We run a distribution hall and move loaded pallets between packing lines and stores all day. We need a driverless low-lift pallet truck, 200 a year for our sites. It drives under a pallet, lifts it just clear of the floor and carries it among people on foot. It works indoors on dry, dusty concrete, moves for about half of the shift and lifts about 15 pallets an hour. Our own fitters maintain the trucks with hand tools and a 250 kg hoist, so worn tyres and rollers must be quick to reach.

Pallets are 1,200 deep and at least 1,000 wide. They have 660 mm or more between the outer blocks and middle blocks up to 145. Openings are 100 high, counted from the floor or from the top of a bottom board up to 22 thick. The floor is open from 700 to 1,050 mm behind the entry face.

Our docks have two sprung contact heads, 70 apart and 128 above the floor, each standing 60 out from the dock's face and pressing with 30 N. A beacon sits at 190 on the centre line.

| Need | Target |
|---|---|
| Payload | 1,000 kg, centred 600 mm from the fork heel, up to 100 off to one side |
| Clearance under lifted pallet | at least 70 mm, within 6 s |
| Length, width, height | at most 1,650, 1,000, 520 mm |
| Mass | at most 250 kg |
| Turning radius | at most 1,450 mm |
| Speed, loaded | at least 0.8 m/s |
| Stop from full speed | within 0.9 m |
| Floor slope | 2% |
| Supply | 51.2 V, at most 1,500 W continuous |
| Work between charges | 4 h |
| Drive tyre change | within 1 h |
| Safety | ISO 3691-4 |

The designer's answer:

**What the pallet leaves us**

Fork tops at 93 leave 7 mm in a 100 opening. Fork sides stop 25 above the floor, over a 22 board. Two forks 200 wide and 620 across leave 20 a side at the outer blocks and 220 for the middle ones. The lift is 110.

The truck stands on one front drive wheel and a load roller in each fork. At the load centre this triangle is 210 × 757/1,029 = 154 mm wide to each side, so a load 100 off centre stays inside it. Two sprung casters only steady the body.

**Three choices that set the layout**

| Question | Chosen | Alternative | Why it loses |
|---|---|---|---|
| Traction motor | inside the wheel, swinging within 108 mm of the steering axis | beside the wheel | 35 + 49 + 117 = 201 mm swing; the truck grows by 186 to 1,679, over the limit |
| Lift | two Ø32 cylinders beside the wheel | one Ø45 bore behind it | a barrel about 60 wide lengthens the truck and every turn, and needs a crossbeam |
| Roller linkage | push rods above the arm pivots | pull rods below them | a 34 lever under a pivot 44 high puts the pin 10 above the floor, in the bottom boards |

**Lifting level from the heel**

The cylinders raise the fork frame. Links tied to the chassis turn two bell cranks, whose rods swing the roller arms down by the same height.

- Pressure: (1,000 + 79 kg) × 9.81 / 1,608 mm² = 66 bar. Friction brings it to an estimated 78; the relief valve opens at 85.
- Speed: 2.4 l/min over 1,608 mm² gives 25 mm/s, so 4.4 s.
- Rod force: 3.6 kN per roller × 150/33 = 16 kN. A load 100 off centre adds 981 N m / 0.42 m = 2.3 kN to one roller, and its rod takes 27 kN. At the relief limit this becomes about 32. The Ø28 rod, with its slimmer tip and threaded neck, should resist 39.

Each cylinder stands on a ball seat and pushes through a spherical bearing, so the two size 20 rails alone guide the frame. An off-centre load can twist each guide cheek with 490 N m. Two Ø10 dowels 74 apart hold that: 6.6 kN each, 84 MPa in shear, where even unhardened S355 yields at about 200.

**Driving and steering in a 238 mm gap**

| Axis | Needs | Has |
|---|---|---|
| Drive wheel, Ø190 | 1,200 kg × 9.81 × (2% rolling + 2% slope) × 0.095 m = 45 N m | 2.4 × 30 × 0.9 = 65 N m; 170 peak, set by the reducer |
| Steering, ±95° | 0.6 × 3.6 kN × 70/4 mm = 38 N m, standing | 0.64 × 40 × 5 × 0.86 = 110 N m; 220 peak |

The motor housing is also the axle. Two 61820 bearings share the 3.6 kN, about 2 kN on the more loaded one when running straight; each 100 N of side force in a turn adds 100 × 95/37 = 260 N. A crossed-roller ring carries the yoke, and its open bore passes the drive's leads.

**Making 200 a year**

Flat blanks, folds and welds need no dedicated tooling. Precise bores and rail seats are finished after welding.

| Pieces | Material | Process and its demand |
|---|---|---|
| Floor, bulkheads, walls | S235 | laser, weld; the bulkheads' feet are relieved so no weld lies under a rail |
| Forks, heel plate | S355, 5 and 20 mm | laser, weld; forks folded |
| Guide cheeks | S355, 20 mm | laser, mill; screwed on, not welded |
| Cranks, arms, links | S355 | laser, turned hubs; bores of welded pieces reamed after welding |
| Pivot pins | 42CrMo4 | turn, harden, grind |
| Steering ring, pinion | 42CrMo4, 16MnCr5 | turn, hob; pinion hardened |
| Wheel hub, housing, barrels, rams | C45 | turn; rams ground and chromed |
| Pistons, glands | phosphor bronze | turn |
| Shell | DC01, 2 mm | laser, roll, fold |
| Lid | ABS | vacuum form; drafted sides |
| Brake cover, lead guides | PA12 | print |
| Dock contacts and frame | copper, polycarbonate | laser; mill |

Bought in: motors, reducer, brake, bearings, rails, casters, load rollers, tyre, power pack, battery, drives, scanner, camera, relay and contactors.

**Stopping for people and boxes**

The laser scanner looks all round at about 430 above the floor. A camera in the front watches what is lower. A safety relay cuts drive torque and the brake coil together.

The 4 N m brake gives 4 × 30 / 0.095 = 1,263 N. On 1,390 kg, the truck with the most it may lift, that takes 0.55 m from 1 m/s. Reaction adds 0.2 m. Rolling drag offsets a 2% downhill. The tyre needs a grip of 1,263 / 3,600 = 0.35 for this; whether dusty concrete gives it is to be tested.

**Leads that turn and leads that rise**

The drive's five leads climb through the steering ring and wind in a flat spiral, so nothing twists. The tip sensors' leads run in tubes, then climb the guide cheeks with those of the pallet sensors and cross the lift in hanging loops of radius 30 and 18. The right cylinder's hose crosses the floor behind a guard.

**Assembly and repair**

1. Weld the chassis, set the right rail parallel on a shim, and stand the cylinders.
2. Lower in the steering unit and screw the wheel unit under it.
3. Put the guide cheeks on their rails alone. Shim and screw the fork frame to them as they stand, then ream for the dowels. Weld error is thus not forced into the guide blocks.
4. Fit electrics, shell and lid.

For a new tyre, the lid comes off and the front is hoisted by eyes in the bulkheads. Stands must carry it before anyone reaches beneath. Four screws release the wheel unit, which comes down through a 200 mm square well. To take out a roller arm, two spring pins are punched down through holes in the fork top, the pivot pin is driven out sideways and the push rod is unpinned. Pulling the battery plug isolates the truck.

**Check against the brief**

| Target | Verdict |
|---|---|
| Payload, 100 off centre | by calculation; rod, cheeks, boss welds and the estimated 78 of 85 bar to be tested, the last also with the load off centre |
| Pallet fit | missed with bottom boards under 100 kg, otherwise met: 20 a side; 7 above, but 2 at the tips while the load rollers cross a 22 board. Load rollers stand 835 to 965 behind the face; the small entry rollers, at 1,053 to 1,093, may rest on the rear board |
| Clearance, time | met: 81 mm with bottom boards, 103 without; 4.4 s |
| Size | met: 1,493 × 870 × 467 |
| Mass | about 200 kg estimated; to be weighed |
| Turning radius | met: about 1,290 lowered, less when raised |
| Speed | met: 100 rpm × 0.597 m = 0.99 m/s, body first |
| Stop | 0.75 m calculated; to be tested |
| Slope | met: 45 of 65 N m |
| Supply | met: (18 + 5 A) × 51.2 V + 150 W = 1,330 W |
| Four hours | 922 Wh allows 230 W on average; to be tested |
| Dusty floor | wheel bearings, slewing ring and pump motor are sealed; the vents have no filter and the steering gear is open, so both need a trial in dust |
| Dock | met: contacts at ±35 and 128 high, 38 behind the bumper's nose, within the heads' reach of 60; sensor at 190 |
| Tyre change | to be timed, and a load roller's too |
| ISO 3691-4 | missed until the safety relay is set to 0.05 m/s for the start and the dock and can bar going forks first with a load, and the speed for tight turns is set, as below; then to be tested |

Weak spots, accepted where nothing has to be worked out; the model lacks what still has to be:

- A pallet with bottom boards must weigh 100 kg with its load, or it slides away from the entry rollers. Lighter ones must be open below until their places have low stops at both ends of the pallet, beside the truck's path, since the forks push it going in and pull it coming out. The stops' height, their hold on the floor and their distance from the path have to be worked out before release.
- The 620 span does not enter the 800 end of a Euro pallet, which has 600 between its blocks.
- Forks first, the truck is held to 0.25 m/s, because a load hides the scanner's view that way and only the tip sensors look low. Its computer plans no way forks first with a load, except in places closed to people. The safety relay sees neither load nor place, so it can't enforce this; safe signals for both have to be worked out before release.
- The camera covers the truck's full width only from 0.35 m ahead. Body first, the safety relay must therefore hold the truck to 0.05 m/s that far from a standstill, and at the dock too, where a field is muted. The model still allows 0.1 at the dock and sets no limit for the start; both settings must change before release. At 0.05 the truck stops in 0.2 × 50 + 550 × 0.05² = 11 mm. Of the safety edge's 29 this leaves 18 for its switching travel and the squeezed rubber, to be tested; 0.1 m/s would leave under 4. The speed for tight turns has to be worked out before release.
- Bush friction varies, so the smallest overload that stays on the floor lies anywhere from 1,110 to 1,190 kg.

design.py (build123d, millimetres) builds the pieces and their assembly, and ends with product, the parts list, where each made piece names the folder of its shop programs. Its other words: bodies: what moves as one, the first standing still; joins: how the copies of a body hold; joints: a tree, each at 0 in the pose drawn; stops: copies that meet at the end of a range; loops: pins that close a linkage; couples: gears, screws, belts and cables; rolls: how it runs on the floor; springs: their two ends; cables: drawn only; order: each copy with the way it comes from, and how far; show: about six seconds of the product at work; along: threaded on before the wire is fixed; carries: the load of its use; yearly: how many are made in a year; spec: the ratings, loads, sizes and flows of such a product; drives: what moves each axis; tools: tool points with their payload; unit: two parts of one bought reducer or screw; tolerances: datums, sizes and fits that matter, by piece. Part 1 of 5:

FILE: design.py
"""Low-lift autonomous pallet truck, 1,000 kg: one steered hub drive, two single-acting cylinders, push-rod forks."""

import functools
import math

from build123d import *


# Body. The bumper is toward -x, the forks toward +x.
HALF_W, BACK, NOSE, BOW_R = 410, 12, -264, 1800
BOW_X = NOSE + BOW_R
BOW_END_Y, CORNER_Y, CORNER_X, RETURN_Y = 370, 381, -182, 366
SHELL_T, CORNER_R, BACK_R = 2, 14, 4
CLEARANCE, SKIRT_REAR_Z, SKIRT_RISE_X = 25, 45, -150
RIM_Z, FLANK_Z, FLANK_RISE = 320, 353, (-158, -103)
LAMP_Y, LAMP_Z, LAMP_TOP_W, LAMP_FOOT_W = 266, 281, 190, 150
LAMP_BOARD, LAMP_HOLES, LAMP_MID, LAMP_DEPTH, LENS_RIM, LENS_BACK, BOARD_T = (140, 20), 126, 14, 15, 4, SHELL_T + 2.1, 1.6
VENT_X, VENT_L, VENT_W, VENT_Z, VENT_PITCH, VENTS = -102, 63, 5, 225, 17.5, 5
SOCKET_AT, SOCKET_D, SOCKET_WELL, SOCKET_WALL, SOCKET_HOLES = (-113, 181), 30, (46, 15), 2, 35
SOCKET_BOX = SOCKET_WELL[0] + 2 * SOCKET_WALL
SWITCH_AT, SWITCH_D = (-66, 181), 20
PROJECTOR_AT, PROJECTOR, PROJECTOR_HOLES = (-28, 294), (50, 62, 22), 32
CONTACT_Z, CONTACT_FRAME, CONTACT_PLATE, CONTACT_Y, CONTACT_SCREWS, CONTACT_CORNER = 128, (144, 64, 22), (42, 42, 10), 35, (134, 54), 17
CONTACT_WINDOW, TERMINAL_L, TERMINAL_STUD, TERMINAL_HOLE, TERMINAL_TURNS, POLE_HOLES = (-106, 50, 36), 20, 5, 13, (-22, 0), 22
DOCK_EYE_Z, DOCK_EYE, DOCK_EYE_HOLES, DOCK_PEG = 190, (48, 40, 17), 24, 10
PANEL_Z, PANEL, ANTENNA_Z = 275, (80, 30, 1), 302
CAMERA, CAMERA_PROUD, CAMERA_EAR, CAMERA_HOLES, CAMERA_WINDOW = (56, 24, 26), 6.5, 3, 66, (68, 22)
BUMPER_Z, BUMPER_H, BUMPER_Y, BUMPER_RAIL, BUMPER_NOSE = 45, 30, 372, 13, 42
EDGE_Y, EDGE_CAP, EDGE_PIN_Y, EDGE_PIN_OUT, EDGE_PIN_D = 368, (4, 1, 25), 366, 8, 3  # the cap: its end, its wall, its sleeve
BUMPER_SCREW_Y, BUMPER_LEAD_Y = (-300, -90, 90, 300), -200
SHELL_SCREWS = [(392, 222), (392, 290)]
CATCH_AT, CATCH_D = (392, 335), 4.2

# Lid; its heights count from its lower edge.
LID_Z, LID_WALL, LID_GAP, LID_DRAFT, LID_SIDE_DRAFT, LID_R, LID_BLEND = 310, 3, 3.2, 3, 6, 8, 6
LID_SHOULDER, LID_DECK, LID_PAD, LID_SCOOP, LID_POCKET = 56, 90, 110, 78, 70
LID_BEVEL, LID_DECK_Y, LID_SIDE_SLOPE, LID_CORNER_SLOPE = 45, 275, 10.5, 18
PAD_X, PAD_Y, SCOOP_X, SCOOP_Y, POCKET_X, POCKET_Y = (-254, -104), 80, -42, 76, -92, 304
LIDAR_X, LIDAR_Z, LIDAR_BASE, LIDAR_HEIGHTS, LIDAR_OPENING, LIDAR_HOLES = -181, 351, 106, (60, 44, 12), 86, 70
BUTTON_Y, STOP_X, BUTTON_X, BUTTON_SLOT, BUTTON_HOLE, LID_SCREW = 340, -176, -138, (76, 35), 22.5, (-106, 358)

# Fork frame
HEEL_X, HEEL_T, HEEL_Y, HEEL_TOP, HEEL_SIDE_Z = 17, 20, 400, 230, (52, 174)
ROD_WAY, ROD_WAY_TOP, CRANK_WAY, FLOOR_SLOT = (173, 238), 66, (22, 80), (120, 62)  # for clevis and crank, in heel plate and floor
FORK_X, FORK_Y, FORK_W, FORK_TOP, FORK_H, FORK_T, FORK_BEND = HEEL_X + HEEL_T, 210, 200, 93, 68, 5, 10
# Pallets have 660 or more between their outer blocks. Those with bottom boards, up to 22, must weigh 100 kg with their load, or they slide away from the entry rollers; empty ones must be open below.
FORK_L, FORK_SIDE_L, TIP_W, TIP_Z, NOSE_VEE = 1150, 1020, 76, (40, 54), 2.2
WINDOW_X, WINDOW_L, WINDOW_END_W, WINDOW_W = 762, 250, 90, 128
ENTRY_AT, ENTRY_D, ENTRY_W, ENTRY_PIN_D = (1110, 32), 40, 50, 12
TIP_EYE_Z, PALLET_EYE, TUBE_AT, TUBE_X = 72, (187, 114), -74, (150, 1030)

# Chassis
FLOOR_T, FLOOR_REAR_Y, PLATE_T = 12, 352, 6
FLOOR_TOP, WALL_X, WALL_TOP, WALL_Y = CLEARANCE + FLOOR_T, BACK - SHELL_T - PLATE_T, 308, (243, 400)
BULK_Y, BULK_T, BULK_FRONT, POST_TOP, HOIST_EYE = 125, 12, -242, 362, (340, 20)
HOSE_WAY, GUARD_T = (11, 20), 3
BULK_OUT, FRONT_X = BULK_Y + BULK_T / 2, BULK_FRONT - PLATE_T
DECK_Z, DECK_T, DECK_Y, DECK_SCREW_X = 243, 12, 136, (-140, -100, -16)
DECK_TOP = DECK_Z + DECK_T
CASTER_Y, CASTER_D, CASTER_TRAIL, CASTER_HOLES, CASTER_WELL = 326, 75, 25, 64, 136
CASTER_PIVOT, CASTER_SWING, CASTER_SPRING, CASTER_SPRING_AT, CASTER_STOP_X = (-30, 45), 10, (13, 18, 44), (6, 32, 48), -48
BRIDGE_L, BRIDGE_W, BRIDGE_T, BRIDGE_TOP = 156, 136, 8, 124
PANEL_SCREWS, PANEL_LOW = [(110, 285), (258, 285)], HEEL_TOP + 6

# Hub drive, along its axle from the middle of the tread
AXIS_X, WHEEL_D, WHEEL_W, WHEEL_WELL = -120, 190, 70, 200
AXLE_Z = WHEEL_D / 2
HUB_D, HUB_BOLTS, BAND_T = 152, (138, 8, 0), 5
WHEEL_BEARING, WHEEL_BEARING_AT, SEAL_D = (100, 125, 13), (-27, 10), 105
MOTOR_BEARING, MOTOR_BEARING_AT, BEARING_SPRING = (15, 32, 9), (-21, 44), (26.5, 32.02, 1.5)
STATOR, STATOR_AT, ROTOR, ROTOR_AT = (55, 85, 48), -9, (30, 54, 40), -5
FLANGE_D, FLANGE_AT, FLANGE_BOLTS = 140, (37, 47), (122, 8, 22.5)
SHIELD_D, SHIELD_AT, SHIELD_BOLTS, PHASE_HOLES, PHASE_HOLE_D = 104, (44, 57), (94, 4, 45), [(x, 38) for x in (7.5, 0, -7.5)], 5.5
BRAKE_D, BRAKE_L, BRAKE_BOLTS, ENCODER_L, ENCODER_BOLTS = 66, 20, (56, 3, 30), 12, (46, 2, 0)
BRAKE_END = SHIELD_AT[1] + BRAKE_L
REDUCER_BOLTS, REDUCER_PILOT, CARRIER_PINS, CARRIER_AT, CAP_T, DRIVE_RATIO = (88, 8, 0), 60, (46, 8, 0), -76, 8, 30
CAP_FLOAT, CAP_PILOT, CAP_BOSS, DOWEL_DEEP, DOWEL_POSITION, PLUG_T = 0.8, 24, (62, 15), 10, 0.03, 4
CAP_INSIDE = CARRIER_AT - CAP_FLOAT
CAP_END = CAP_INSIDE - CAP_BOSS[1]
SHAFT_FLATS = [(12, 5, -46, -29), (13, 5.5, 58, BRAKE_END), (8, 3.5, BRAKE_END + 1, 88)]  # diameter, flat from the axis, from, to
LEG_T, LEG_W, GUSSET_X = 15, 160, 74
LEG_OUT, COVER_L, COVER_BOLTS, COVER_OUTLET = FLANGE_AT[1] + LEG_T, 34, (124, 4, 45), 15
YOKE_PLATE, YOKE_T, YOKE_SCREWS, YOKE_DOWELS, DOWEL_CLEAR, YOKE_SLOT = (164, 160), 8, [(70, -60), (66, 72)], [(22, -72), (-22, 72)], 6.1, (32, 28, 50)
LEAD_D, LEAD_PITCH, LEADS, BEND = 4, 4.5, 5, 3.4  # the drive's leads lie side by side; a cable's bend radius, in diameters
GUIDE_SCREWS, GUIDE_FOOT = [(16.5, 22)], 10
LOOP_R, LOOP_TURN, LOOP_Z, LOOP_PAN, LOOP_EARS = (36.2, 48), 450, 265, (114, 33), (126, 2, 20)

# Steering
TABLE_Z, TABLE_D, TABLE_T, TABLE_RECESS = 205, 210, 12, 2
SLEW, SLEW_SPLIT, SLEW_IN_BOLTS, SLEW_OUT_BOLTS = (80, 165, 22), 120, (97, 10, 18), (148, 10, 18)
SLEW_Z, YOKE_Z = TABLE_Z + TABLE_T - TABLE_RECESS, TABLE_Z - YOKE_T
MODULE, RING_TEETH, PINION_TEETH, RING_W, PINION_W, BACKLASH, RING_BOLTS = 2, 110, 22, 18, 22, 0.1, (188, 6, 0)
MESH_R, MESH_ANGLE, STEER_MOTOR_TURN = MODULE * (RING_TEETH + PINION_TEETH) / 2, 225, 3
STEER_PILOT, STEER_SHAFT, STEER_BOLTS, KEY = 40, 14, (52, 4, 45 + STEER_MOTOR_TURN), (5, 16)
PEG_R, PEG_D, PEG_L, STEER_RANGE = 95, 10, 24, 95
LIMIT_ANGLES, STOP_ANGLES = (-9, 189), (-19, 199)  # the peg trips a switch at 96 degrees of steering, and meets a stop at 103

# Lift, in x and z
LIFT = 110
RAIL_X, RAIL, RAIL_Z, RAIL_HOLES, BLOCK, BLOCK_Z, BLOCK_HOLES = -62, (20, 280, 17.5), 38, range(48, 300, 60), (44, 77.5, 30), (80, 168), (32, 36)
CHEEK_T, CRANK_T, LINK_T, SEAT_DEPTH, RAIL_SEAT_W, BLOCK_SEAT_TOP, BLOCK_SEAT_R = 10, 15, 8, 1.5, 24, 217, 10
RAIL_Y = BULK_OUT - SEAT_DEPTH
BLOCK_THREAD, RAIL_SHIM, RAIL_RELIEF = 6, 0.5, (60, 4)
CHEEK_Y, CHEEK_FOOT, CHEEK_NECK, CHEEK_TOP = RAIL_Y + BLOCK[2] - SEAT_DEPTH + CHEEK_T / 2, 51, PANEL_LOW - LIFT - 3, 266
CHEEK_LOW, CHEEK_OUT, CHEEK_PAD, PAD_TOP, CHEEK_SHIM = CLEARANCE + 4, CHEEK_Y + CHEEK_T / 2, (20, 54), 190, 1  # the pad: thickness, length
FIXTURE_HOLES = [(-4, 92), (-66, 245)]  # by these a guide cheek is screwed down to be milled
CHEEK_SCREW_Y, CHEEK_SCREW_Z, CHEEK_HOLE, CHEEK_THREAD = CHEEK_OUT - CHEEK_PAD[0] / 2, (54, 73), 12, 18
CHEEK_DOWEL, CHEEK_DOWEL_Z, CHEEK_REAMED = (10.01, 35), (38, 112), (9.99, 16)  # a 10 m6 pin in a 10 N7 hole, so that it can't walk out
PAD_NOTCH = (-18, CHEEK_OUT - CHEEK_PAD[0] - 4)  # in the floor, for the pad's foot: its front, its inner side
BARREL_D, BARREL_BORE, BARREL_BASE, RAM_D, PISTON_H, PISTON_FOOT, GLAND_M, GLAND_L, GLAND_STOP, PORT_Z = 45, 32, 13, 25, 26, (22, 11), 38, 11, 10, 18.5
BALL_SEAT_H, SPIGOT, SPIGOT_SINK, STAY_PIN = 7, (12, 13.5), 30, (17, 4, 20, 8)  # the pin: from the axis, diameter, length, in the barrel
BARREL_Z, BARREL_L = FLOOR_TOP + BALL_SEAT_H, BARREL_BASE + PISTON_H + LIFT + GLAND_STOP + GLAND_L
PISTON_Z = BARREL_Z + BARREL_BASE
RAM_Z, RAM_PIN_Z, RAM_TOP, RAM_PIN_D, RAM_BEARING = PISTON_Z + PISTON_H, 244, 256, 12, (22, 7, 10)  # GE 12: outside, its width, the ball's width
PISTON_SEAL, SEAL_L, SEAL_SHOULDER, WIPER = (24, 13, 5.7), 5, 27, (31, 0, 4)  # their grooves: root, from, width
CRANK_AT, CRANK_LONG, CRANK_SHORT, CRANK_SHORT_LEAN, CRANK_CHEEK_Y = (-8, 85), 165, 42, 30, (180, 232)
BUSH_L = 15
CRANK_HUB, CRANK_BOSS = (34, CRANK_CHEEK_Y[1] - CRANK_CHEEK_Y[0] - CHEEK_T - 1), (28, 2 * BUSH_L)
LUG_AT, LINK_PIN, MAIN_PIN = (-179, 58), 16, 20
ARM_AT, ARM_LONG, ARM_SHORT, ARM_SHORT_LEAN, ARM_TUBE, ARM_LUG_R = (815, 44), 150, 34, 14, (30, 156), 14
SKID = (24, 6, 10)  # the end of the arm's exit ramp: before the axle, above the floor, radius
ROLLER_D, ROLLER_W, ROLLER_BEARING, SHIM_T = 74, 93, (20, 47, 14), 2
ARM_IN = ROLLER_W / 2 + SHIM_T
ARM_GRIP, LINK_GRIP = 2 * (ARM_IN + CHEEK_T), 32
ROD_D, ROD_TIP, ROD_M, ROD_START, EYE_BAR, EYE_FLAT = 28, (22, 60, 130), 16, 72, (45, 25), 13  # the tip: diameter, its length, and with the cone
CLEVIS_L, CLEVIS_T, CLEVIS_NOSE, CLEVIS_ROOT, CLEVIS_GAP = 96, 25, 15, 64, CRANK_BOSS[1] + 1
CLEVIS_GRIP = CLEVIS_GAP + 2 * LINK_T
BOSS_D, BOSS_RELIEF, SPRING_PIN_Y, PUNCH_D = 36, (21, 11), 86, 6  # the relief: diameter, depth
LIFT_EYES = [(-31, CHEEK_FOOT + lift) for lift in (4, LIFT - 4)]  # the guide cheek's foot passes them 4 mm before each end
FORK_LEAD_D, CLAMP, CLAMP_SPAN, CLAMP_TIER = 3, (22, 10, 5), 12, 19
CLAMP_AT, HANG_AT, HANG_FIXED_AT = (RAIL_X, 133), (-94, 247), (-46, 332)  # the clamps of the forks' leads: two on each guide cheek, one in each loop guide
HANG_Y, HANG_BEND_Z = CHEEK_OUT + CLAMP[2] / 2 + CLAMP_TIER, 235
LOOP_GUIDE_WALL, LOOP_GUIDE_SPINE, LOOP_GUIDE_FRONT, LOOP_GUIDE_SCREW_Z = 2.5, 9, -78, (316, 340)

# Electrics
BATTERY, BATTERY_AT, STRAP_Y, BRACKET_T, TRAY_T, FOAM = (202, 150, 154), (-97, 321), 290, 3, 2, (150, 36, 4)
TRAY_LIP, HANDLE = 44, (122, 14, 40)
PORT_AT, PORT_WELL, PLUG_BODY, PLUG_LATCH = (15, -63), (52, 12, 12), (46, 18, 48), (2, 8, 4)  # the battery's socket and plug; the latch: thickness, width, depth of its catch
STUD, BOOT = (8, 6), (12, 10)
BATTERY_Z = BRIDGE_TOP + TRAY_T
FRAME_TOP, FRAME_SCREW_Y, HANGER_Z, FOOT_X, FOOT_SCREW_X = 358, 7, 299, -224, -216
PUMP_AT, PUMP_HOLES, TANK, FILLER_AT, LOWERING_AT, FILLER_H = (-102, -283), [(12, -28), (12, 17)], (74, 76, 90), (40, 0), (14, -5), 176
SERVO_AT, SERVO, SERVO_HOLES = (-200, 190), (80, 100, 30), 88
CONVERTER_AT, CONVERTER_HOLES = (360, 173), 78
SHELF_Z, SHELF_T, SHELF_X, SHELF_Y, SHELF_SCREWS, FAN_Z, FAN_HOLES, FAN_FLANGE = 221, 4, -182, (-385, -245), [(275, 250), (345, 250)], 266, 50, 72
SHELF_PLACES, EAR_HOLES = [(x, -341) for x in (-32, -74, -116, -158)] + [(x, -277) for x in (-158, -116, -32)], 50
RELAY_AT, RELAY_SIZE, RELAY_HOLES = (-219, 273), (45, 60, 100), 40
COMPUTER_AT, COMPUTER_HOLES, LIDAR_SCREWS = (-168, 87), 120, (35, 229)
TRAY_AT, TRAY_SIZE, TRAY_POSTS, POST_L = (-69, 46), (80, 144), [(-40, 10), (-45, 95), (-99, 66)], 50
DUCT_X, DUCT_Y, DUCT_T, DUCT_LIP, DUCT_WALL, DUCT_POSTS = (-26, 2), 243, 2, 20, (132, 196, 42), [(-12, y) for y in (-110, 20, 110)]
IO_BOARD, IO_HOLES, CLINCH_D, STANDOFF_L = (76, 136), (66, 126), 4.2, 10
DUCT_Z, IO_Z = DECK_TOP + POST_L, DECK_TOP + POST_L + STANDOFF_L
IO_ROWS = {-27: ["dock eye", "steering drive", "lamp 1", "steering switch 2", "projector 1", "tip eye 1", "lamp 2", "computer", "traction drive", "tip eye 2", "pallet eye 2"],
           27: ["valve", "fan", "pump contactor", "charge contactor", "relay", "lift switch 1", "lift switch 2", "pallet eye 1", "steering switch 1", "battery", "projector 2", "service"]}
IO_PLUGS = {name: (x, -55 + 10 * k) for x, row in IO_ROWS.items() for k, name in enumerate(row)} | {"supply": (0, -60)}
LAMP_PLUG = (-52, 0)

SIDES = (-1, 1)
UP, DOWN = (Align.CENTER, Align.CENTER, Align.MIN), (Align.CENTER, Align.CENTER, Align.MAX)
PITCH = {3: 0.5, 4: 0.7, 5: 0.8, 6: 1, 8: 1.25, 10: 1.5, 16: 2}
CLEAR = {3: 3.4, 4: 4.5, 5: 5.5, 6: 6.6, 8: 9, 10: 11}
SENSOR_M, RUN, PRESS = 12, 0.05, 0.02  # a running fit's clearance and a press fit's interference
EDGE_BREAK = 0.3  # on cut edges that a hand meets: small pieces are tumbled, thick plates chamfered, and large sheets brushed in the flat


# ---------------------------------------------------------------- places and sketches
def polar(r, angle, centre=(0, 0)):
    return centre[0] + r * math.cos(math.radians(angle)), centre[1] + r * math.sin(math.radians(angle))


def bolts(circle, centre=(0, 0)):
    """The points of a bolt circle: diameter, count, first angle."""
    return [polar(circle[0] / 2, circle[2] + k * 360 / circle[1], centre) for k in range(circle[1])]


def corners(w, h, centre=(0, 0)):
    return [(centre[0] + u * w / 2, centre[1] + v * h / 2) for u in SIDES for v in SIDES]


def mirrored(points):
    return [(side * u, v) for side in SIDES for u, v in points]


def both(points):
    """Half an outline and its mirror image in the first axis."""
    return [*points, *((u, -v, *r) for u, v, *r in reversed(points) if v)]


def across(points):
    """Half an outline and its mirror image in the second axis."""
    return [*points, *((-u, v, *r) for u, v, *r in reversed(points) if u)]


def minus(a, b):
    return a[0] - b[0], a[1] - b[1]


def heading(a, b):
    return math.degrees(math.atan2(b[1] - a[1], b[0] - a[0]))


def bow(y):
    """The x of the bowed front at y."""
    return BOW_X - math.sqrt(BOW_R ** 2 - y * y)


def bow_angle(y):
    return math.degrees(math.asin(y / BOW_R))


def facing(way, x, y, z):
    """A place whose z points along -x or +x and whose y points up."""
    return Plane((x, y, z), x_dir=(0, way, 0), z_dir=(way, 0, 0)).location


def flank(side, x, y, z):
    """A place whose z points along -y or +y and whose y points up."""
    return Plane((x, y, z), x_dir=(-side, 0, 0), z_dir=(0, side, 0)).location


def upright(x, y, z, turn=0):
    """A place for a piece that is drawn in x and z."""
    return flank(-1, x, y, z) * Rot(0, 0, turn)


def on_bow(y, z, out=0):
    """A place on the bowed front whose z points outward and whose y points up."""
    return Location((BOW_X, 0, z), (0, 0, -bow_angle(y))) * facing(-1, -BOW_R - out, 0, 0)


FLIP = Rot(180, 0, 0)
PINION_AT = polar(MESH_R, MESH_ANGLE, (AXIS_X, 0))
CRANK_END = polar(CRANK_LONG, 180 - math.degrees(math.asin(LIFT / 2 / CRANK_LONG)), CRANK_AT)
CRANK_LUG = polar(CRANK_SHORT, 270 - CRANK_SHORT_LEAN, CRANK_AT)
ARM_LUG, ROLLER_AT = polar(ARM_SHORT, 90 + ARM_SHORT_LEAN, ARM_AT), polar(ARM_LONG, math.degrees(math.asin((ROLLER_D / 2 - ARM_AT[1]) / ARM_LONG)), ARM_AT)
LINK_L, ROD_L = math.dist(LUG_AT, CRANK_END), math.dist(CRANK_LUG, ARM_LUG)


def anticlockwise(points):
    turns = sum(a[0] * b[1] - a[1] * b[0] for a, b in zip(points, [*points[1:], points[0]]))
    return [p[:2] for p in (points if turns > 0 else points[::-1])]


def rounded(points, radius=0, plane=Plane.XY):
    """A polygon with round corners; a third number at a corner is its own radius."""
    with BuildSketch() as sketch:
        Polygon(*anticlockwise(points), align=None)
        for u, v, *own in points:
            if r := own[0] if own else radius:
                fillet(sketch.vertices().sort_by_distance((u, v, 0))[0], r)
    return plane * sketch.sketch


def section(points):
    """Half the section of a turned piece, as diameter and z; a third number at a corner is its chamfer."""
    with BuildSketch() as sketch:
        Polygon(*anticlockwise([(d / 2, z) for d, z, *_ in points]), align=None)
        for d, z, *own in points:
            if own:
                chamfer(sketch.vertices().sort_by_distance((d / 2, z, 0))[0], own[0])
    return Plane.XZ * sketch.sketch


def lever(*eyes):
    """The outline round some eyes, each as x, y and radius, given anticlockwise."""
    with BuildSketch() as sketch:
        touches = []
        for a, b in zip(eyes, [*eyes[1:], eyes[0]]):
            out = heading(a, b) - math.degrees(math.acos((a[2] - b[2]) / math.dist(a[:2], b[:2])))
            touches += [polar(a[2], out, a), polar(b[2], out, b)]
        Polygon(*touches, align=None)
        for x, y, r in eyes:
            with Locations((x, y)):
                Circle(r)
    return sketch.sketch


def folded(points, t, radius):
    """The section of bent sheet from the corners of one face; the metal lies to their left."""
    ways = [heading(a, b) for a, b in zip(points, points[1:])]
    turns = [0, *((b - a + 180) % 360 - 180 for a, b in zip(ways, ways[1:])), 0]
    inner = [polar(t / math.cos(math.radians(turn / 2)), way + turn / 2 + 90, p) for p, way, turn in zip(points, [ways[0], *ways], turns)]
    near = [(*p, (radius + t * (turn > 0)) * bool(turn)) for p, turn in zip(points, turns)]
    far = [(*p, (radius + t * (turn < 0)) * bool(turn)) for p, turn in zip(inner, turns)]
    return rounded(near + far[::-1])


# ---------------------------------------------------------------- features, added to the piece in hand
def disc(d, z0, z1, at=((0, 0),), mode=Mode.ADD):
    with Locations(*((x, y, min(z0, z1)) for x, y in at)):
        Cylinder(d / 2, abs(z1 - z0), align=UP, mode=mode)


def block(w, h, z0, z1, at=(0, 0), r=0, mode=Mode.ADD):
    a, b, c, d = corners(w, h, at)
    extrude(rounded([a, b, d, c], r, Plane.XY.offset(min(z0, z1))), abs(z1 - z0), mode=mode)


def holes(d, at, z0=-500, z1=500):
    disc(d, z0, z1, at, Mode.SUBTRACT)


def blind(m, thread, places):
    """Blind threads, down from each place, with the tap drill's hole and point beyond them."""
    core = round(m - PITCH[m], 1)
    depth = thread + 2 * PITCH[m]
    with Locations(*places):
        Cylinder(m / 2, thread, align=DOWN, mode=Mode.SUBTRACT)
        Cylinder(core / 2, depth, align=DOWN, mode=Mode.SUBTRACT)
        with Locations((0, 0, -depth)):
            Cone(0, core / 2, 0.3 * core, align=DOWN, mode=Mode.SUBTRACT)


def reamed(d, deep, places):
    """Blind reamed holes, down from each place, with a carbide drill's hole and point beyond them."""
    drill = d - 0.3
    with Locations(*places):
        Cylinder(d / 2, deep, align=DOWN, mode=Mode.SUBTRACT)
        Cylinder(drill / 2, deep + 0.5, align=DOWN, mode=Mode.SUBTRACT)
        with Locations((0, 0, -deep - 0.5)):
            Cone(0, drill / 2, 0.18 * drill, align=DOWN, mode=Mode.SUBTRACT)


def hexagon(flats, z0, z1, mode=Mode.ADD):
    extrude(rounded([polar(flats / math.sqrt(3), 60 * k) for k in range(6)], plane=Plane.XY.offset(z0)), z1 - z0, mode=mode)


def other_hand(piece):
    with BuildPart() as part:
        add(piece)
        mirror(about=Plane.XY, mode=Mode.REPLACE)
    return part.part


def edges_broken(blank, t):
    """A piece of sheet or plate, t thick, with the edges of its outline and its openings broken on both faces; screw holes are drawn square."""
    with BuildPart() as piece:
        add(blank)
        skins = piece.faces().filter_by(lambda face: face.area > t * face.outer_wire().length / 2)
        rims = {edge for face in skins for wire in face.wires() if wire.length > 100 for edge in wire.edges()}
        chamfer([edge for edge in creases(piece.part) if edge in rims], EDGE_BREAK)
    return piece.part


def ring(bore, outside, width, edge=0):
    with BuildPart() as part:
        disc(outside, 0, width)
        if edge:
            chamfer(part.edges().filter_by(GeomType.CIRCLE), edge)
        holes(bore, [(0, 0)], 0, width)
    return part.part


# ---------------------------------------------------------------- covers
def body_outline(inset=0):
    """The plan of the body, inset from the shell's outer face."""
    lean = math.radians(bow_angle(BOW_END_Y))
    corner = (bow(BOW_END_Y) + (CORNER_Y - BOW_END_Y) * math.tan(lean), CORNER_Y)
    with BuildSketch() as plan:
        with BuildLine():
            ThreePointArc((bow(BOW_END_Y), -BOW_END_Y), (NOSE, 0), (bow(BOW_END_Y), BOW_END_Y))
            half = [(bow(BOW_END_Y), BOW_END_Y), corner, (CORNER_X, HALF_W), (BACK, HALF_W)]
            Polyline(*both(half))
        make_face()
        fillet(plan.vertices().filter_by(lambda v: abs(v.Y) > BOW_END_Y + 1 and v.X < 0), CORNER_R)
        fillet(plan.vertices().filter_by(lambda v: v.X > 0), BACK_R)
        if inset:
            offset(amount=-inset)
    return plan.sketch


def lamp_notch(less=0, top=RIM_Z):
    """The notch for a lamp, about the middle of its lower edge."""
    flare = (LAMP_TOP_W - LAMP_FOOT_W) / 2 / (RIM_Z - LAMP_Z)
    foot, high = LAMP_FOOT_W / 2 - less, top - LAMP_Z
    return [(-foot, less, 3), (foot, less, 3), (foot + flare * high, high), (-foot - flare * high, high)]


FLANK = [(NOSE - 5, CLEARANCE), (SKIRT_RISE_X, CLEARANCE), (0, SKIRT_REAR_Z), (BACK + 5, SKIRT_REAR_Z), (BACK + 5, FLANK_Z), (FLANK_RISE[1], FLANK_Z), (FLANK_RISE[0], RIM_Z), (NOSE - 5, RIM_Z)]
PROJECTOR_SCREWS = [(PROJECTOR_AT[0] + u * PROJECTOR_HOLES / 2, PROJECTOR_AT[1]) for u in SIDES]


def bent_shell():
    with BuildPart() as shell:
        extrude(body_outline(), FLANK_Z + 5)
        extrude(body_outline(SHELL_T), FLANK_Z + 5, mode=Mode.SUBTRACT)
        block(10, 2 * RETURN_Y, 0, FLANK_Z + 5, (BACK, 0), mode=Mode.SUBTRACT)
        extrude(rounded(FLANK, plane=Plane.XZ), HALF_W + 5, both=True, mode=Mode.INTERSECT)
        for side in SIDES:
            extrude(rounded(lamp_notch(top=RIM_Z + 1), plane=Plane(on_bow(side * LAMP_Y, LAMP_Z))), 10, both=True, mode=Mode.SUBTRACT)
            with BuildSketch(Plane.XZ.offset(-side * HALF_W)):
                with Locations(*((VENT_X, VENT_Z + k * VENT_PITCH) for k in range(VENTS))):
                    SlotOverall(VENT_L, VENT_W)
                for d, points in ((CLEAR[4], PROJECTOR_SCREWS), (8, [PROJECTOR_AT])):
                    with Locations(*points):
                        Circle(d / 2)
                if side < 0:
                    with Locations(SOCKET_AT):
                        RectangleRounded(SOCKET_BOX + 0.4, SOCKET_BOX + 0.4, 4)
                    with Locations(SWITCH_AT):
                        Circle((SWITCH_D + 0.3) / 2)
            extrude(amount=5, both=True, mode=Mode.SUBTRACT)
        for z, (w, h, _) in ((CONTACT_Z, CONTACT_FRAME), (DOCK_EYE_Z, DOCK_EYE)):
            with BuildSketch(Plane(on_bow(0, z))):
                RectangleRounded(w + 2, h + 2, 4)
            extrude(amount=8, both=True, mode=Mode.SUBTRACT)
        with BuildSketch(Plane(on_bow(0, PANEL_Z))):  # behind the front panel
            RectangleRounded(*CAMERA_WINDOW, 3)
        extrude(amount=8, both=True, mode=Mode.SUBTRACT)
        with Locations(*(on_bow(y, BUMPER_Z) for y in (*BUMPER_SCREW_Y, BUMPER_LEAD_Y)), on_bow(0, ANTENNA_Z)):
            Cylinder(CLEAR[6] / 2, 10, mode=Mode.SUBTRACT)
        for d, points in ((CLEAR[6], SHELL_SCREWS), (CLEAR[3], [CATCH_AT])):
            with Locations(*(facing(1, BACK, y, z) for y, z in mirrored(points))):
                Cylinder(d / 2, 10, mode=Mode.SUBTRACT)
    return shell.part


def make_shell():
    return edges_broken(bent_shell(), SHELL_T)


def back_panel_blank():
    # Closes the body above the heel plate, which rises behind it and leaves no gap for a finger
    with BuildPart() as panel:
        extrude(rounded(across([(RETURN_Y - 1, PANEL_LOW), (RETURN_Y - 1, FLANK_Z)]), 3), SHELL_T)
        holes(CLEAR[5], mirrored(PANEL_SCREWS))
        holes(CLEAR[4], [(RELAY_AT[0], RELAY_AT[1] + v * RELAY_HOLES / 2) for v in SIDES])
    return panel.part


def make_back_panel():
    return edges_broken(back_panel_blank(), SHELL_T)


def facet(point, heading, lean, inset=0):
    """The plane through point that faces toward heading and leans back from upright, moved in by inset."""
    h, a = math.radians(heading), math.radians(lean)
    normal = Vector(math.cos(h) * math.cos(a), math.sin(h) * math.cos(a), math.sin(a))
    return Plane(Vector(point) - normal * inset, z_dir=normal)


def paired(*planes):
    return [*planes, *(Plane((p.origin.X, -p.origin.Y, p.origin.Z), z_dir=(p.z_dir.X, -p.z_dir.Y, p.z_dir.Z)) for p in planes)]


def faceted(planes, radius, blank=None):
    """What lies behind all the planes, grown by radius so that every edge is round."""
    with BuildPart() as lump:
        add(blank) if blank else Box(1000, 1000, 400)
        for plane in planes:
            split(bisect_by=plane, keep=Keep.BOTTOM)
        offset(amount=radius, kind=Kind.ARC)
    return lump.part


def creases(solid):
    faces = {}
    for face in solid.faces():
        for edge in face.edges():
            faces.setdefault(edge, []).append(face)
    return [e for e, f in faces.items() if len(f) == 2 and e.length > 1e-3 and f[0].normal_at(e @ 0.5).get_angle(f[1].normal_at(e @ 0.5)) > 1]


@functools.cache
def lid_form(inset):
    """The lid's outer shape, or with inset = LID_WALL the tool that it is formed over."""
    r, q, draft, front = LID_R, LID_BLEND, math.tan(math.radians(LID_DRAFT)), NOSE + LID_GAP
    shoulder, axis = front + LID_SHOULDER * draft, Axis((BOW_X, 0, 0), (0, 0, 1))
    with BuildPart() as crown:
        with BuildSketch(Plane.XZ):
            Polygon((front - 40 * draft, -40), (100, -40), (100, LID_DECK), (shoulder + LID_BEVEL, LID_DECK), (shoulder, LID_SHOULDER), align=None)
            offset(amount=-r, kind=Kind.INTERSECTION)
        revolve(axis=axis, revolution_arc=40)
    cut_corner = 180 - math.degrees(math.atan2(CORNER_X - bow(CORNER_Y), HALF_W - CORNER_Y))
    main = faceted([facet((BACK - LID_GAP, 0, 0), 0, LID_DRAFT, r), *paired(
        facet((0, HALF_W - LID_GAP, 0), 90, LID_SIDE_DRAFT, r),
        facet((CORNER_X, HALF_W, 0), cut_corner, LID_SIDE_DRAFT, r + LID_GAP),
        facet((0, LID_DECK_Y, LID_DECK), 90, 90 - LID_SIDE_SLOPE, r),
        facet((CORNER_X, HALF_W - 10, LID_SHOULDER + 1), cut_corner, 90 - LID_CORNER_SLOPE, r))], r - inset, crown.part.rotate(axis, -20))
    pad = faceted([facet((0, 0, LID_PAD), 0, 90, r), facet((0, 0, 20), 0, -90), facet((PAD_X[0], 0, LID_SHOULDER), 180, 5, r), facet((PAD_X[1], 0, LID_DECK), 0, 30, r),
                   *paired(facet((0, PAD_Y, LID_DECK), 90, 22, r), facet((PAD_X[0] + 4, 42, LID_DECK), 132, 8, r))], r - inset)
    sky = facet((0, 0, LID_PAD), 0, 90)
    scoop = faceted([sky, facet((0, 0, LID_SCOOP), 0, -90, q), facet((SCOOP_X, 0, LID_SCOOP), 180, -45, q), facet((40, 0, 0), 0, 0),
                     *paired(facet((0, SCOOP_Y, LID_SCOOP), 90, -35, q), facet((SCOOP_X, SCOOP_Y - 18, LID_SCOOP), 135, -42, q))], q + inset)
    pocket = faceted([sky, facet((0, 0, LID_POCKET), 0, -90, q), facet((0, POCKET_Y, LID_POCKET), 270, -40, q), facet((POCKET_X, POCKET_Y, LID_POCKET), -14, -45, q),
                      facet((NOSE, 0, 0), 180, 0), facet((0, HALF_W + 20, 0), 90, 0)], q + inset)
    with BuildPart() as form:
        add(main)
        add(pad.split(Plane.XY.offset(40)))
        fillet(creases(form.part), q + inset)
        add([scoop, pocket, pocket.mirror(Plane.XZ)], mode=Mode.SUBTRACT)
        fillet(creases(form.part), q + 1 - inset)
    return form.part


LID_OPENINGS = [((LIDAR_X, 0), (LIDAR_OPENING, LIDAR_OPENING), 5), *((((STOP_X + BUTTON_X) / 2, side * BUTTON_Y), BUTTON_SLOT, 8) for side in SIDES)]
LID_SCREWS = [(LID_SCREW[0], side * LID_SCREW[1]) for side in SIDES]
LID_CATCHES, CATCH_HOLE = mirrored([minus(CATCH_AT, (0, LID_Z))]), 6  # a screw in each return of the shell reaches into the lid's rear wall and holds it down


def make_lid():
    with BuildPart() as lid:
        add(lid_form(0).split(Plane.XY))
        add(lid_form(LID_WALL), mode=Mode.SUBTRACT)
        for at, size, r in LID_OPENINGS:
            block(*size, LID_SHOULDER + 4, LID_PAD + 5, at, r, Mode.SUBTRACT)
        holes(CLEAR[5], LID_SCREWS, LID_SHOULDER + 4)
        with Locations(*(facing(1, BACK, y, z) for y, z in LID_CATCHES)):
            Cylinder(CATCH_HOLE / 2, 2 * BACK, mode=Mode.SUBTRACT)
    return lid.part


def bowed(profile, half_y):
    """A section (out from the shell, up) swept along the bowed front to half_y on each side; z points outward."""
    axis = Axis((0, 0, -BOW_R), (0, 1, 0))
    start = Plane((0, 0, 0), x_dir=(0, 0, 1), z_dir=(-1, 0, 0)) * profile
    with BuildPart() as strip:
        revolve(start.rotate(axis, -bow_angle(half_y)), axis, 2 * bow_angle(half_y))
    return strip.part


def curved(out0, out1, half_y):
    """A tall slab that follows the bowed front, between two distances out from the shell."""
    return bowed(rounded([(out0, -50), (out1, -50), (out1, 50), (out0, 50)]), half_y)


RAIL_BACK, RAIL_LIP = 2.5, 8
RAIL_SECTION = both([(0, BUMPER_H / 2), (BUMPER_RAIL, BUMPER_H / 2), (BUMPER_RAIL, RAIL_LIP), (BUMPER_RAIL - 2, RAIL_LIP), (BUMPER_RAIL - 2, BUMPER_H / 2 - 2), (RAIL_BACK, BUMPER_H / 2 - 2)])
RAIL_PLACES = [on_bow(0, 0).inverse() * on_bow(y, 0) for y in (*BUMPER_SCREW_Y, BUMPER_LEAD_Y)]
EDGE_PINS = [on_bow(0, 0).inverse() * on_bow(side * EDGE_PIN_Y, 0, EDGE_PIN_OUT) * Rot(90, 0, 0) for side in SIDES]


def make_bumper_rail():
    with BuildPart() as rail:
        add(bowed(rounded(RAIL_SECTION), BUMPER_Y))
        for d, places in ((CLEAR[5], RAIL_PLACES[:-1]), (CLEAR[6], RAIL_PLACES[-1:])):
            with Locations(*places):
                Cylinder(d / 2, 8, mode=Mode.SUBTRACT)
        with Locations(*EDGE_PINS):
            Cylinder(EDGE_PIN_D / 2, BUMPER_H + 2, mode=Mode.SUBTRACT)
    return rail.part


def edge_section(proud=0):
    half = BUMPER_H / 2 + proud
    return rounded(both([(BUMPER_RAIL, half, 1), (BUMPER_NOSE + proud, half, half - 1)]))


def make_safety_edge():
    # Rubber profile with a contact strip inside; its barbed foot snaps behind the rail's lips, and lies between a pin at each end.
    foot = rounded(both([(6.5, RAIL_LIP - 1), (BUMPER_RAIL - 2, RAIL_LIP + 0.8), (BUMPER_RAIL - 2, RAIL_LIP), (BUMPER_RAIL, RAIL_LIP)]))
    with BuildPart() as edge:
        add(bowed(edge_section(), EDGE_Y))
        add(bowed(foot, EDGE_PIN_Y - EDGE_PIN_D / 2))
    return edge.part


def make_edge_cap():
    # Its sleeve is bonded over the end of the safety edge.
    thick, wall, long = EDGE_CAP
    along = lambda y: on_bow(0, 0).inverse() * on_bow(y, 0)
    with BuildPart() as cap:
        add(along((long - thick) / 2) * bowed(edge_section(wall), (long + thick) / 2))
        chamfer(cap.faces().sort_by(Axis.X)[-1].edges(), wall / 2)
        add(along(long) * bowed(edge_section(), long), mode=Mode.SUBTRACT)
    return cap.part


LAMP_SCREWS = [(u * LAMP_HOLES / 2, LAMP_MID) for u in SIDES]


def make_lens():
    # A pane that fills the notch, a rim that is bonded behind the shell, and two posts for the lamp board.
    top, draft = LID_Z - 0.4, math.radians(2)
    with BuildPart() as lens:
        extrude(rounded(lamp_notch(0.4, top)), 12, both=True)
        add(curved(-SHELL_T - 0.1, 0, LAMP_TOP_W / 2 + 5), mode=Mode.INTERSECT)
        with BuildPart():
            extrude(rounded(lamp_notch(-LENS_RIM, top)), 12, both=True)
            add(curved(-LENS_BACK, -SHELL_T - 0.1, LAMP_TOP_W / 2 + 5), mode=Mode.INTERSECT)
        split(bisect_by=Plane((0, top - LAMP_Z, -10), z_dir=(0, math.cos(draft), math.sin(draft))), keep=Keep.BOTTOM)
        with Locations(*((x, y, -LAMP_DEPTH) for x, y in LAMP_SCREWS)):
            Cone(3.2, 3.5, LAMP_DEPTH - LENS_BACK, align=UP)
            Cone(1.3, 1.2, 9, align=UP, mode=Mode.SUBTRACT)
    return lens.part


def make_lamp_board():
    with BuildPart() as board:
        block(*LAMP_BOARD, 0, BOARD_T, r=2)
        holes(3.2, [(x, 0) for x, _ in LAMP_SCREWS])
    return board.part


def make_front_panel():
    # Black acrylic that passes infrared: the obstacle camera's window.
    with BuildPart() as panel:
        block(*PANEL[:2], -5, 5, r=3)
        add(curved(0.05, 0.05 + PANEL[2], PANEL[0]), mode=Mode.INTERSECT)
    return panel.part


CONTACTS = [(u * CONTACT_Y, 0) for u in SIDES]
CONTACT_FLOOR, CONTACT_SEAT, CONTACT_GROOVE = 10, 16, (4, 2)
POLE_SCREWS = [(x, y + v * POLE_HOLES / 2) for x, y in CONTACTS for v in SIDES]


def make_contact_frame():
    w, h, t = CONTACT_FRAME
    with BuildPart() as frame:
        block(w, h, 0, t, r=4)
        for at in CONTACTS:
            block(CONTACT_PLATE[0] + 0.6, CONTACT_PLATE[1] + 0.6, CONTACT_FLOOR, t, at, 5, Mode.SUBTRACT)
        chamfer(frame.edges().group_by(Axis.Z)[-1], 1.5)
        block(CONTACT_GROOVE[0], h + 2, t - CONTACT_GROOVE[1], t, mode=Mode.SUBTRACT)
        holes(TERMINAL_HOLE, CONTACTS)
        holes(CLEAR[3], corners(*CONTACT_SCREWS) + POLE_SCREWS)
        with BuildSketch(Plane.XY.offset(CONTACT_SEAT)):
            with Locations(*corners(w, h)):
                RegularPolygon(CONTACT_CORNER, 4)
        extrude(amount=t, mode=Mode.SUBTRACT)
    return frame.part


def make_contact_plate():
    # The terminal passes freely through the frame and seats on the copper; two screws that carry no current hold the plate
    with BuildPart() as plate:
        block(*CONTACT_PLATE[:2], 0, CONTACT_PLATE[2], r=5)
        blind(5, 6.2, [FLIP])
        blind(3, 7, [Pos(0, v * POLE_HOLES / 2) * FLIP for v in SIDES])
    return plate.part


# ---------------------------------------------------------------- chassis
CYLINDERS = [(AXIS_X, side * CHEEK_Y) for side in SIDES]
FOOT_SCREWS = [(FOOT_SCREW_X, y) for y in (-BUTTON_Y, BUTTON_Y, STRAP_Y)]
STAY_HOLES = [(x + STAY_PIN[0], y) for x, y in CYLINDERS]

def floor_blank():
    with BuildPart() as floor:
        # It draws in where the shell's skirt rises.
        extrude(body_outline(SHELL_T + 0.5) & rounded(both([(NOSE, HALF_W), (SKIRT_RISE_X, HALF_W), (SKIRT_RISE_X, FLOOR_REAR_Y), (BACK, FLOOR_REAR_Y)])), FLOOR_T)
        block(WHEEL_WELL, WHEEL_WELL, 0, FLOOR_T, (AXIS_X, 0), 10, Mode.SUBTRACT)  # the wheel comes down through it, with its yoke, for a new tyre
        holes(CASTER_WELL, [(AXIS_X, side * CASTER_Y) for side in SIDES])
        for side in SIDES:
            block(*FLOOR_SLOT, 0, FLOOR_T, (8, side * FORK_Y), 8, Mode.SUBTRACT)
            block(2 * (BACK - PAD_NOTCH[0]), FORK_Y - PAD_NOTCH[1], 0, FLOOR_T, (BACK, side * (FORK_Y + PAD_NOTCH[1]) / 2), 8, Mode.SUBTRACT)
        holes(5, FOOT_SCREWS)
        holes(SPIGOT[0] + 1, CYLINDERS)
        with Locations(*CYLINDERS):
            Cone(SPIGOT_SINK / 2, SPIGOT[0] / 2, (SPIGOT_SINK - SPIGOT[0]) / 2, align=UP, mode=Mode.SUBTRACT)
        holes(STAY_PIN[1] + 2, STAY_HOLES)
    return floor.part


def make_floor():
    return edges_broken(floor_blank(), FLOOR_T)


SERVO_SCREWS = [(SERVO_AT[0], SERVO_AT[1] + v * SERVO_HOLES / 2) for v in SIDES]
POST_X, RAIL_SHOULDER = (RAIL_X - BLOCK[0] / 2, RAIL_X + BLOCK[0] / 2), RAIL_X + RAIL[0] / 2


def seat_middle(shim):
    """The left rail lies against its seat's shoulder; the right one lies free on a shim."""
    return RAIL_X if shim else RAIL_SHOULDER - RAIL_SEAT_W / 2


def make_bulkhead(shim=0):
    # Carries the deck and one guide rail; its foot is relieved, so that no weld lies under the rail. A hose passes the notch at its front; the eye in its post is for a hoist.
    way = BULK_FRONT + HOSE_WAY[1], FLOOR_TOP + HOSE_WAY[1]
    with BuildPart() as plate:
        extrude(rounded([(way[0], FLOOR_TOP), (WALL_X, FLOOR_TOP), (WALL_X, DECK_Z), (POST_X[1], DECK_Z), (POST_X[1], POST_TOP, 18), (POST_X[0], POST_TOP, 18), (POST_X[0], DECK_Z),
                         (BULK_FRONT, DECK_Z), (BULK_FRONT, way[1]), (*way, 6)]), BULK_T / 2, both=True)
        block(RAIL_RELIEF[0], 2 * RAIL_RELIEF[1], -BULK_T, BULK_T, (RAIL_X, FLOOR_TOP), 3, Mode.SUBTRACT)
        block(RAIL_SEAT_W, 2 * POST_TOP, BULK_T / 2 - SEAT_DEPTH - shim, BULK_T, (seat_middle(shim), POST_TOP), mode=Mode.SUBTRACT)
        holes(HOIST_EYE[1], [(RAIL_X, HOIST_EYE[0])])
        holes(5, [(RAIL_X, z) for z in RAIL_HOLES])
        holes(4, SERVO_SCREWS)
        holes(SENSOR_M, LIFT_EYES)
        blind(6, 15, [Location((x, DECK_Z, 0), (-90, 0, 0)) for x in DECK_SCREW_X])
    return plate.part


def make_right_bulkhead():
    return other_hand(make_bulkhead(RAIL_SHIM))


def make_rail_shim():
    # When all welding is done the right rail is set parallel to the left within 0.03: across, by foils of 0.05 to 0.5 in this place; along the truck, in the play of its screws.
    with BuildPart() as shim:
        block(*RAIL[:2], 0, RAIL_SHIM, (0, RAIL[1] / 2))
        holes(CLEAR[6], [(0, z - RAIL_Z) for z in RAIL_HOLES])
    return shim.part


def make_hose_guard():
    # Fences the right cylinder's hose off from the steered wheel; the hose is tied to it.
    half = BULK_Y - BULK_T / 2 - 8
    with BuildPart() as guard:
        extrude(rounded(across([(half, 0), (half, HOSE_WAY[1], 4)])), GUARD_T)
        holes(6, mirrored([(half - 15, 12), (half / 3, 12)]))
    return guard.part


def make_front_plate():
    # The charging leads hang out of its window to be screwed to the contacts, go back with them, and run on along its outer face.
    y0, y1, high = CONTACT_WINDOW
    with BuildPart() as plate:
        extrude(rounded(across([(BULK_OUT, FLOOR_TOP), (BULK_OUT, DECK_Z, 3)])), PLATE_T)
        block(y1 - y0, high, 0, PLATE_T, ((y0 + y1) / 2, CONTACT_Z), 6, Mode.SUBTRACT)
        holes(10, [(0, DOCK_EYE_Z)])
        holes(3, [*corners(*CONTACT_SCREWS, (0, CONTACT_Z)), *mirrored([(DOCK_EYE_HOLES / 2, DOCK_EYE_Z)])])
        holes(6, mirrored([LIDAR_SCREWS]))
    return plate.part


def make_rear_plate():
    with BuildPart() as plate:
        extrude(rounded(across([(BULK_OUT + 8, FLOOR_TOP), (BULK_OUT + 8, WALL_TOP, 3)])), PLATE_T)
        holes(5, mirrored(PANEL_SCREWS[:1]))
    return plate.part


FRAME_SCREWS = [(BUTTON_Y + u * FRAME_SCREW_Y, HANGER_Z) for u in SIDES]
CONVERTER_SCREWS = [(CONVERTER_AT[0], CONVERTER_AT[1] + v * CONVERTER_HOLES / 2) for v in SIDES]


def make_bay_plate():
    # The rear wall of a side bay; one piece, turned over, serves both.
    with BuildPart() as plate:
        extrude(rounded([(WALL_Y[0], FLOOR_TOP), (FLOOR_REAR_Y, FLOOR_TOP), (RETURN_Y, SKIRT_REAR_Z), (WALL_Y[1], SKIRT_REAR_Z), (WALL_Y[1], WALL_TOP, 3), (WALL_Y[0], WALL_TOP, 3)]), PLATE_T / 2, both=True)
        holes(5, [*SHELL_SCREWS, PANEL_SCREWS[1], *FRAME_SCREWS, (STRAP_Y, HANGER_Z), *SHELF_SCREWS])
        holes(4, CONVERTER_SCREWS)
    return plate.part


PUMP_SCREWS = [(PUMP_AT[0] + u, PUMP_AT[1] + v) for u, v in PUMP_HOLES]
BAY_FRONT = WALL_X - BATTERY[0] - FOAM[2]


def make_caster_bridge():
    # Turned half round, it serves the other side.
    high, half = BRIDGE_TOP - FLOOR_TOP, BRIDGE_L / 2
    with BuildPart() as bridge:
        extrude(Plane.XZ * folded([(half, 0), (half, high), (-half, high), (-half, 0)], BRIDGE_T, 12), BRIDGE_W / 2, both=True)
        holes(6, [*corners(CASTER_HOLES, CASTER_HOLES), *((x - AXIS_X, y + CASTER_Y) for x, y in PUMP_SCREWS)])
    return bridge.part


def make_link_lug():
    foot = FLOOR_TOP - LUG_AT[1]
    with BuildPart() as lug:
        with BuildSketch():
            Circle(19)
            Polygon((-19, foot), (19, foot), (19, 0), (-19, 0), align=None)
        extrude(amount=CRANK_T / 2, both=True)
        holes(LINK_PIN + 2, [(0, 0)])
    return lug.part


def make_bumper_lug():
    # Welded from behind, so that the shell lies on its face.
    with BuildPart() as lug:
        extrude(rounded(across([(12, FLOOR_TOP - BUMPER_Z), (12, 12, 3)])), PLATE_T)
        holes(5, [(0, 0)])
    return lug.part


def make_battery_tray():
    # A foam pad on its outer lip takes up 1 either way in the battery's width.
    inner, outer = -BATTERY[1] / 2 - TRAY_T, BATTERY[1] / 2 + FOAM[2] + TRAY_T
    with BuildPart() as tray:
        extrude(Plane.YZ * folded([(inner, TRAY_LIP), (inner, 0), (outer, 0), (outer, TRAY_LIP)], TRAY_T, 2), 84, both=True)
    return tray.part


# ---------------------------------------------------------------- steering
COMPUTER_SCREWS = [(COMPUTER_AT[0] + u * COMPUTER_HOLES / 2, COMPUTER_AT[1]) for u in SIDES]
DECK_SCREWS = [(x, side * BULK_Y) for side in SIDES for x in DECK_SCREW_X]
DECK_LEADS = (-22, -92)


def make_deck():
    centre, inside = (AXIS_X, 0), BULK_Y - BULK_T / 2 - 1
    with BuildPart() as deck:
        extrude(rounded(both([(BULK_FRONT + 1, DECK_Y), (POST_X[0] - 2, DECK_Y), (POST_X[0] - 2, inside, 1), (POST_X[1] + 2, inside, 1), (POST_X[1] + 2, DECK_Y), (WALL_X - 1, DECK_Y)]), 4), DECK_T)
        holes(SLEW[0], [centre])
        holes(STEER_PILOT, [PINION_AT])
        holes(24, [DECK_LEADS])
        block(28, 20, 0, DECK_T, (BULK_FRONT, 56), 6, Mode.SUBTRACT)  # for the docking sensor's lead
        holes(CLEAR[6], DECK_SCREWS)
        holes(CLEAR[5], bolts(SLEW_IN_BOLTS, centre) + bolts(STEER_BOLTS, PINION_AT))
        holes(SENSOR_M, [polar(PEG_R, a, centre) for a in LIMIT_ANGLES])
        holes(6, [polar(PEG_R, a, centre) for a in STOP_ANGLES])
        holes(4, COMPUTER_SCREWS + TRAY_POSTS + DUCT_POSTS + bolts(LOOP_EARS, centre))
    return deck.part


KINGPIN_T = DECK_Z - SLEW_Z - SLEW[2]


def make_kingpin_ring():
    pilot = SLEW[0] - RUN
    with BuildPart() as part:
        revolve(section([(64, -4, 2), (pilot, -4, 0.5), (pilot, 0), (114, 0), (114, KINGPIN_T), (pilot, KINGPIN_T), (pilot, KINGPIN_T + 5, 0.5), (64, KINGPIN_T + 5, 2)]), Axis.Z)
        holes(CLEAR[5], bolts(SLEW_IN_BOLTS))
    return part.part


def make_turntable():
    with BuildPart() as table:
        disc(TABLE_D, 0, TABLE_T)
        holes(SLEW_SPLIT + 4, [(0, 0)])
        holes(SLEW[1], [(0, 0)], TABLE_T - TABLE_RECESS)
        holes(5, bolts(SLEW_OUT_BOLTS))
        holes(6, bolts(RING_BOLTS) + mirrored(YOKE_SCREWS) + YOKE_DOWELS)
    return table.part


def make_yoke_plate():
    # Screwed to the turntable from below; it is also the mudguard between the tyre and the leads.
    with BuildPart() as plate:
        disc(TABLE_D, 0, YOKE_T)
        block(*YOKE_PLATE, 0, YOKE_T, mode=Mode.INTERSECT)
        block(*YOKE_SLOT[:2], 0, YOKE_T, (0, YOKE_SLOT[2]), 4, Mode.SUBTRACT)
        holes(CLEAR[6], mirrored(YOKE_SCREWS))
        holes(DOWEL_CLEAR, YOKE_DOWELS)
        holes(4, mirrored(GUIDE_SCREWS))
    return plate.part


LEAD_BEND, LEAD_ROW = BEND * LEAD_D, LEADS * LEAD_PITCH


def make_lead_guide():
    # Clamps the drive's leads on the yoke plate, and takes them up through the kingpin; tied to its mast, they turn with the yoke.
    (x, y), under, face, top = GUIDE_SCREWS[0], LEAD_D, LEAD_D / 2 - LEAD_BEND, LOOP_Z + LEAD_ROW - TABLE_Z
    with BuildPart() as guide:
        extrude(rounded([(y + 5, under), (face, under, -face), (face, top), (face + 4, top), (face + 4, 30, 20), (y - 5, GUIDE_FOOT), (y + 5, GUIDE_FOOT)], plane=Plane.YZ), LEAD_ROW / 2, both=True)
        block(2 * x + 10, 10, 0, GUIDE_FOOT, (0, y), 2)
        block(LEAD_ROW, 10, 0, under, (0, y), mode=Mode.SUBTRACT)
        holes(CLEAR[4], mirrored(GUIDE_SCREWS))
        for z in (top - 8, top - 36):
            for u in SIDES:
                block(3, 20, z, z + 4, (u * LEAD_ROW / 2, face), mode=Mode.SUBTRACT)  # for a tie
    return guide.part


def make_loop_pan():
    # The leads lie in it as a spiral that winds up and down with the steering; its spout grips their fixed end.
    (d, high), floor, spout = LOOP_PAN, LOOP_Z - DECK_TOP - LEAD_PITCH / 2, (-38, LOOP_R[1])
    with BuildPart() as pan:
        disc(d, 0, high)
        block(28, 10, 0, high, spout, 2)
        with BuildSketch():
            with PolarLocations(LOOP_EARS[0] / 2 - 4, LOOP_EARS[1], LOOP_EARS[2]):
                SlotOverall(20, 12)
        extrude(amount=3)
        holes(d - 4, [(0, 0)], floor)
        holes(d - 6, [(0, 0)], 0, floor - 2)
        holes(62, [(0, 0)])
        block(40, LEAD_D, floor, high, spout, mode=Mode.SUBTRACT)
        holes(CLEAR[4], bolts(LOOP_EARS))
    return pan.part


def make_leg():
    top, half, r = YOKE_Z - AXLE_Z, LEG_W / 2, FLANGE_D / 2
    with BuildPart() as leg:
        with BuildSketch():
            Circle(r)
            add(rounded(across([(r, 0), (half, 50), (half, top), (24, top), (24, r + 6, 8)])))
        extrude(amount=LEG_T)
        holes(SHIELD_D, [(0, 0)])
        holes(CLEAR[6], bolts(FLANGE_BOLTS))
        holes(4, bolts(COVER_BOLTS))
    return leg.part


def make_gusset():
    with BuildPart() as gusset:
        extrude(rounded([(0, 0), (-92, 0), (-92, -6), (-8, -32), (0, -32)]), PLATE_T / 2, both=True)
    return gusset.part


def gear(teeth):
    """An involute wheel of 20 degrees, with a tooth on +x."""
    pitch, pressure = MODULE * teeth / 2, math.radians(20)
    base, tip, root = pitch * math.cos(pressure), pitch + MODULE, pitch - 1.25 * MODULE
    involute = lambda a: math.tan(a) - a
    half = lambda r: math.degrees((math.pi * MODULE / 2 - BACKLASH) / (2 * pitch) + involute(pressure) - involute(math.acos(min(base / r, 1))))
    start, edges = max(base, root), []
    radii = [start + (tip - start) * f for f in (0, 0.15, 0.4, 0.7, 1)]
    for middle in (k * 360 / teeth for k in range(teeth)):
        for way in SIDES:
            edges.append(Edge.make_spline([polar(r, middle + way * half(r)) for r in radii]))
            if start > root:
                edges.append(Edge.make_line(polar(root, middle + way * half(root)), polar(start, middle + way * half(start))))
        edges.append(Edge.make_three_point_arc(*(polar(tip, middle + way * half(tip)) for way in (-1, 0, 1))))
        edges.append(Edge.make_three_point_arc(*(polar(root, middle + a) for a in (half(root), 180 / teeth, 360 / teeth - half(root)))))
    return Face(Wire.combine(edges)[0])


RING_SEAT, PEG_AT = RING_W - 6.5, polar(PEG_R, 90)


def make_ring_gear():
    with BuildPart() as wheel:
        extrude(gear(RING_TEETH), RING_W, dir=(0, 0, 1))
        revolve(section([(0, 0), (SLEW[1] + 1, 0), (SLEW[1], 0.5), (SLEW[1], RING_W - 0.5), (SLEW[1] + 1, RING_W), (0, RING_W)]), Axis.Z, mode=Mode.SUBTRACT)
        holes(CLEAR[6], bolts(RING_BOLTS))
        holes(11, bolts(RING_BOLTS), RING_SEAT)
        holes(PEG_D, [PEG_AT])
    return wheel.part


KEYWAY_TO = STEER_SHAFT / 2 + 2.3  # DIN 6885


def make_pinion():
    with BuildPart() as wheel:
        extrude(gear(PINION_TEETH), PINION_W, dir=(0, 0, 1))
        revolve(section([(0, 0), (STEER_SHAFT + 1, 0), (STEER_SHAFT, 0.5), (STEER_SHAFT, PINION_W - 0.5), (STEER_SHAFT + 1, PINION_W), (0, PINION_W)]), Axis.Z, mode=Mode.SUBTRACT)
        block(KEYWAY_TO, KEY[0], 0, PINION_W, (KEYWAY_TO / 2, 0), mode=Mode.SUBTRACT)
    return wheel.part


# ---------------------------------------------------------------- hub drive
HOUSING_FRONT = WHEEL_BEARING_AT[0]
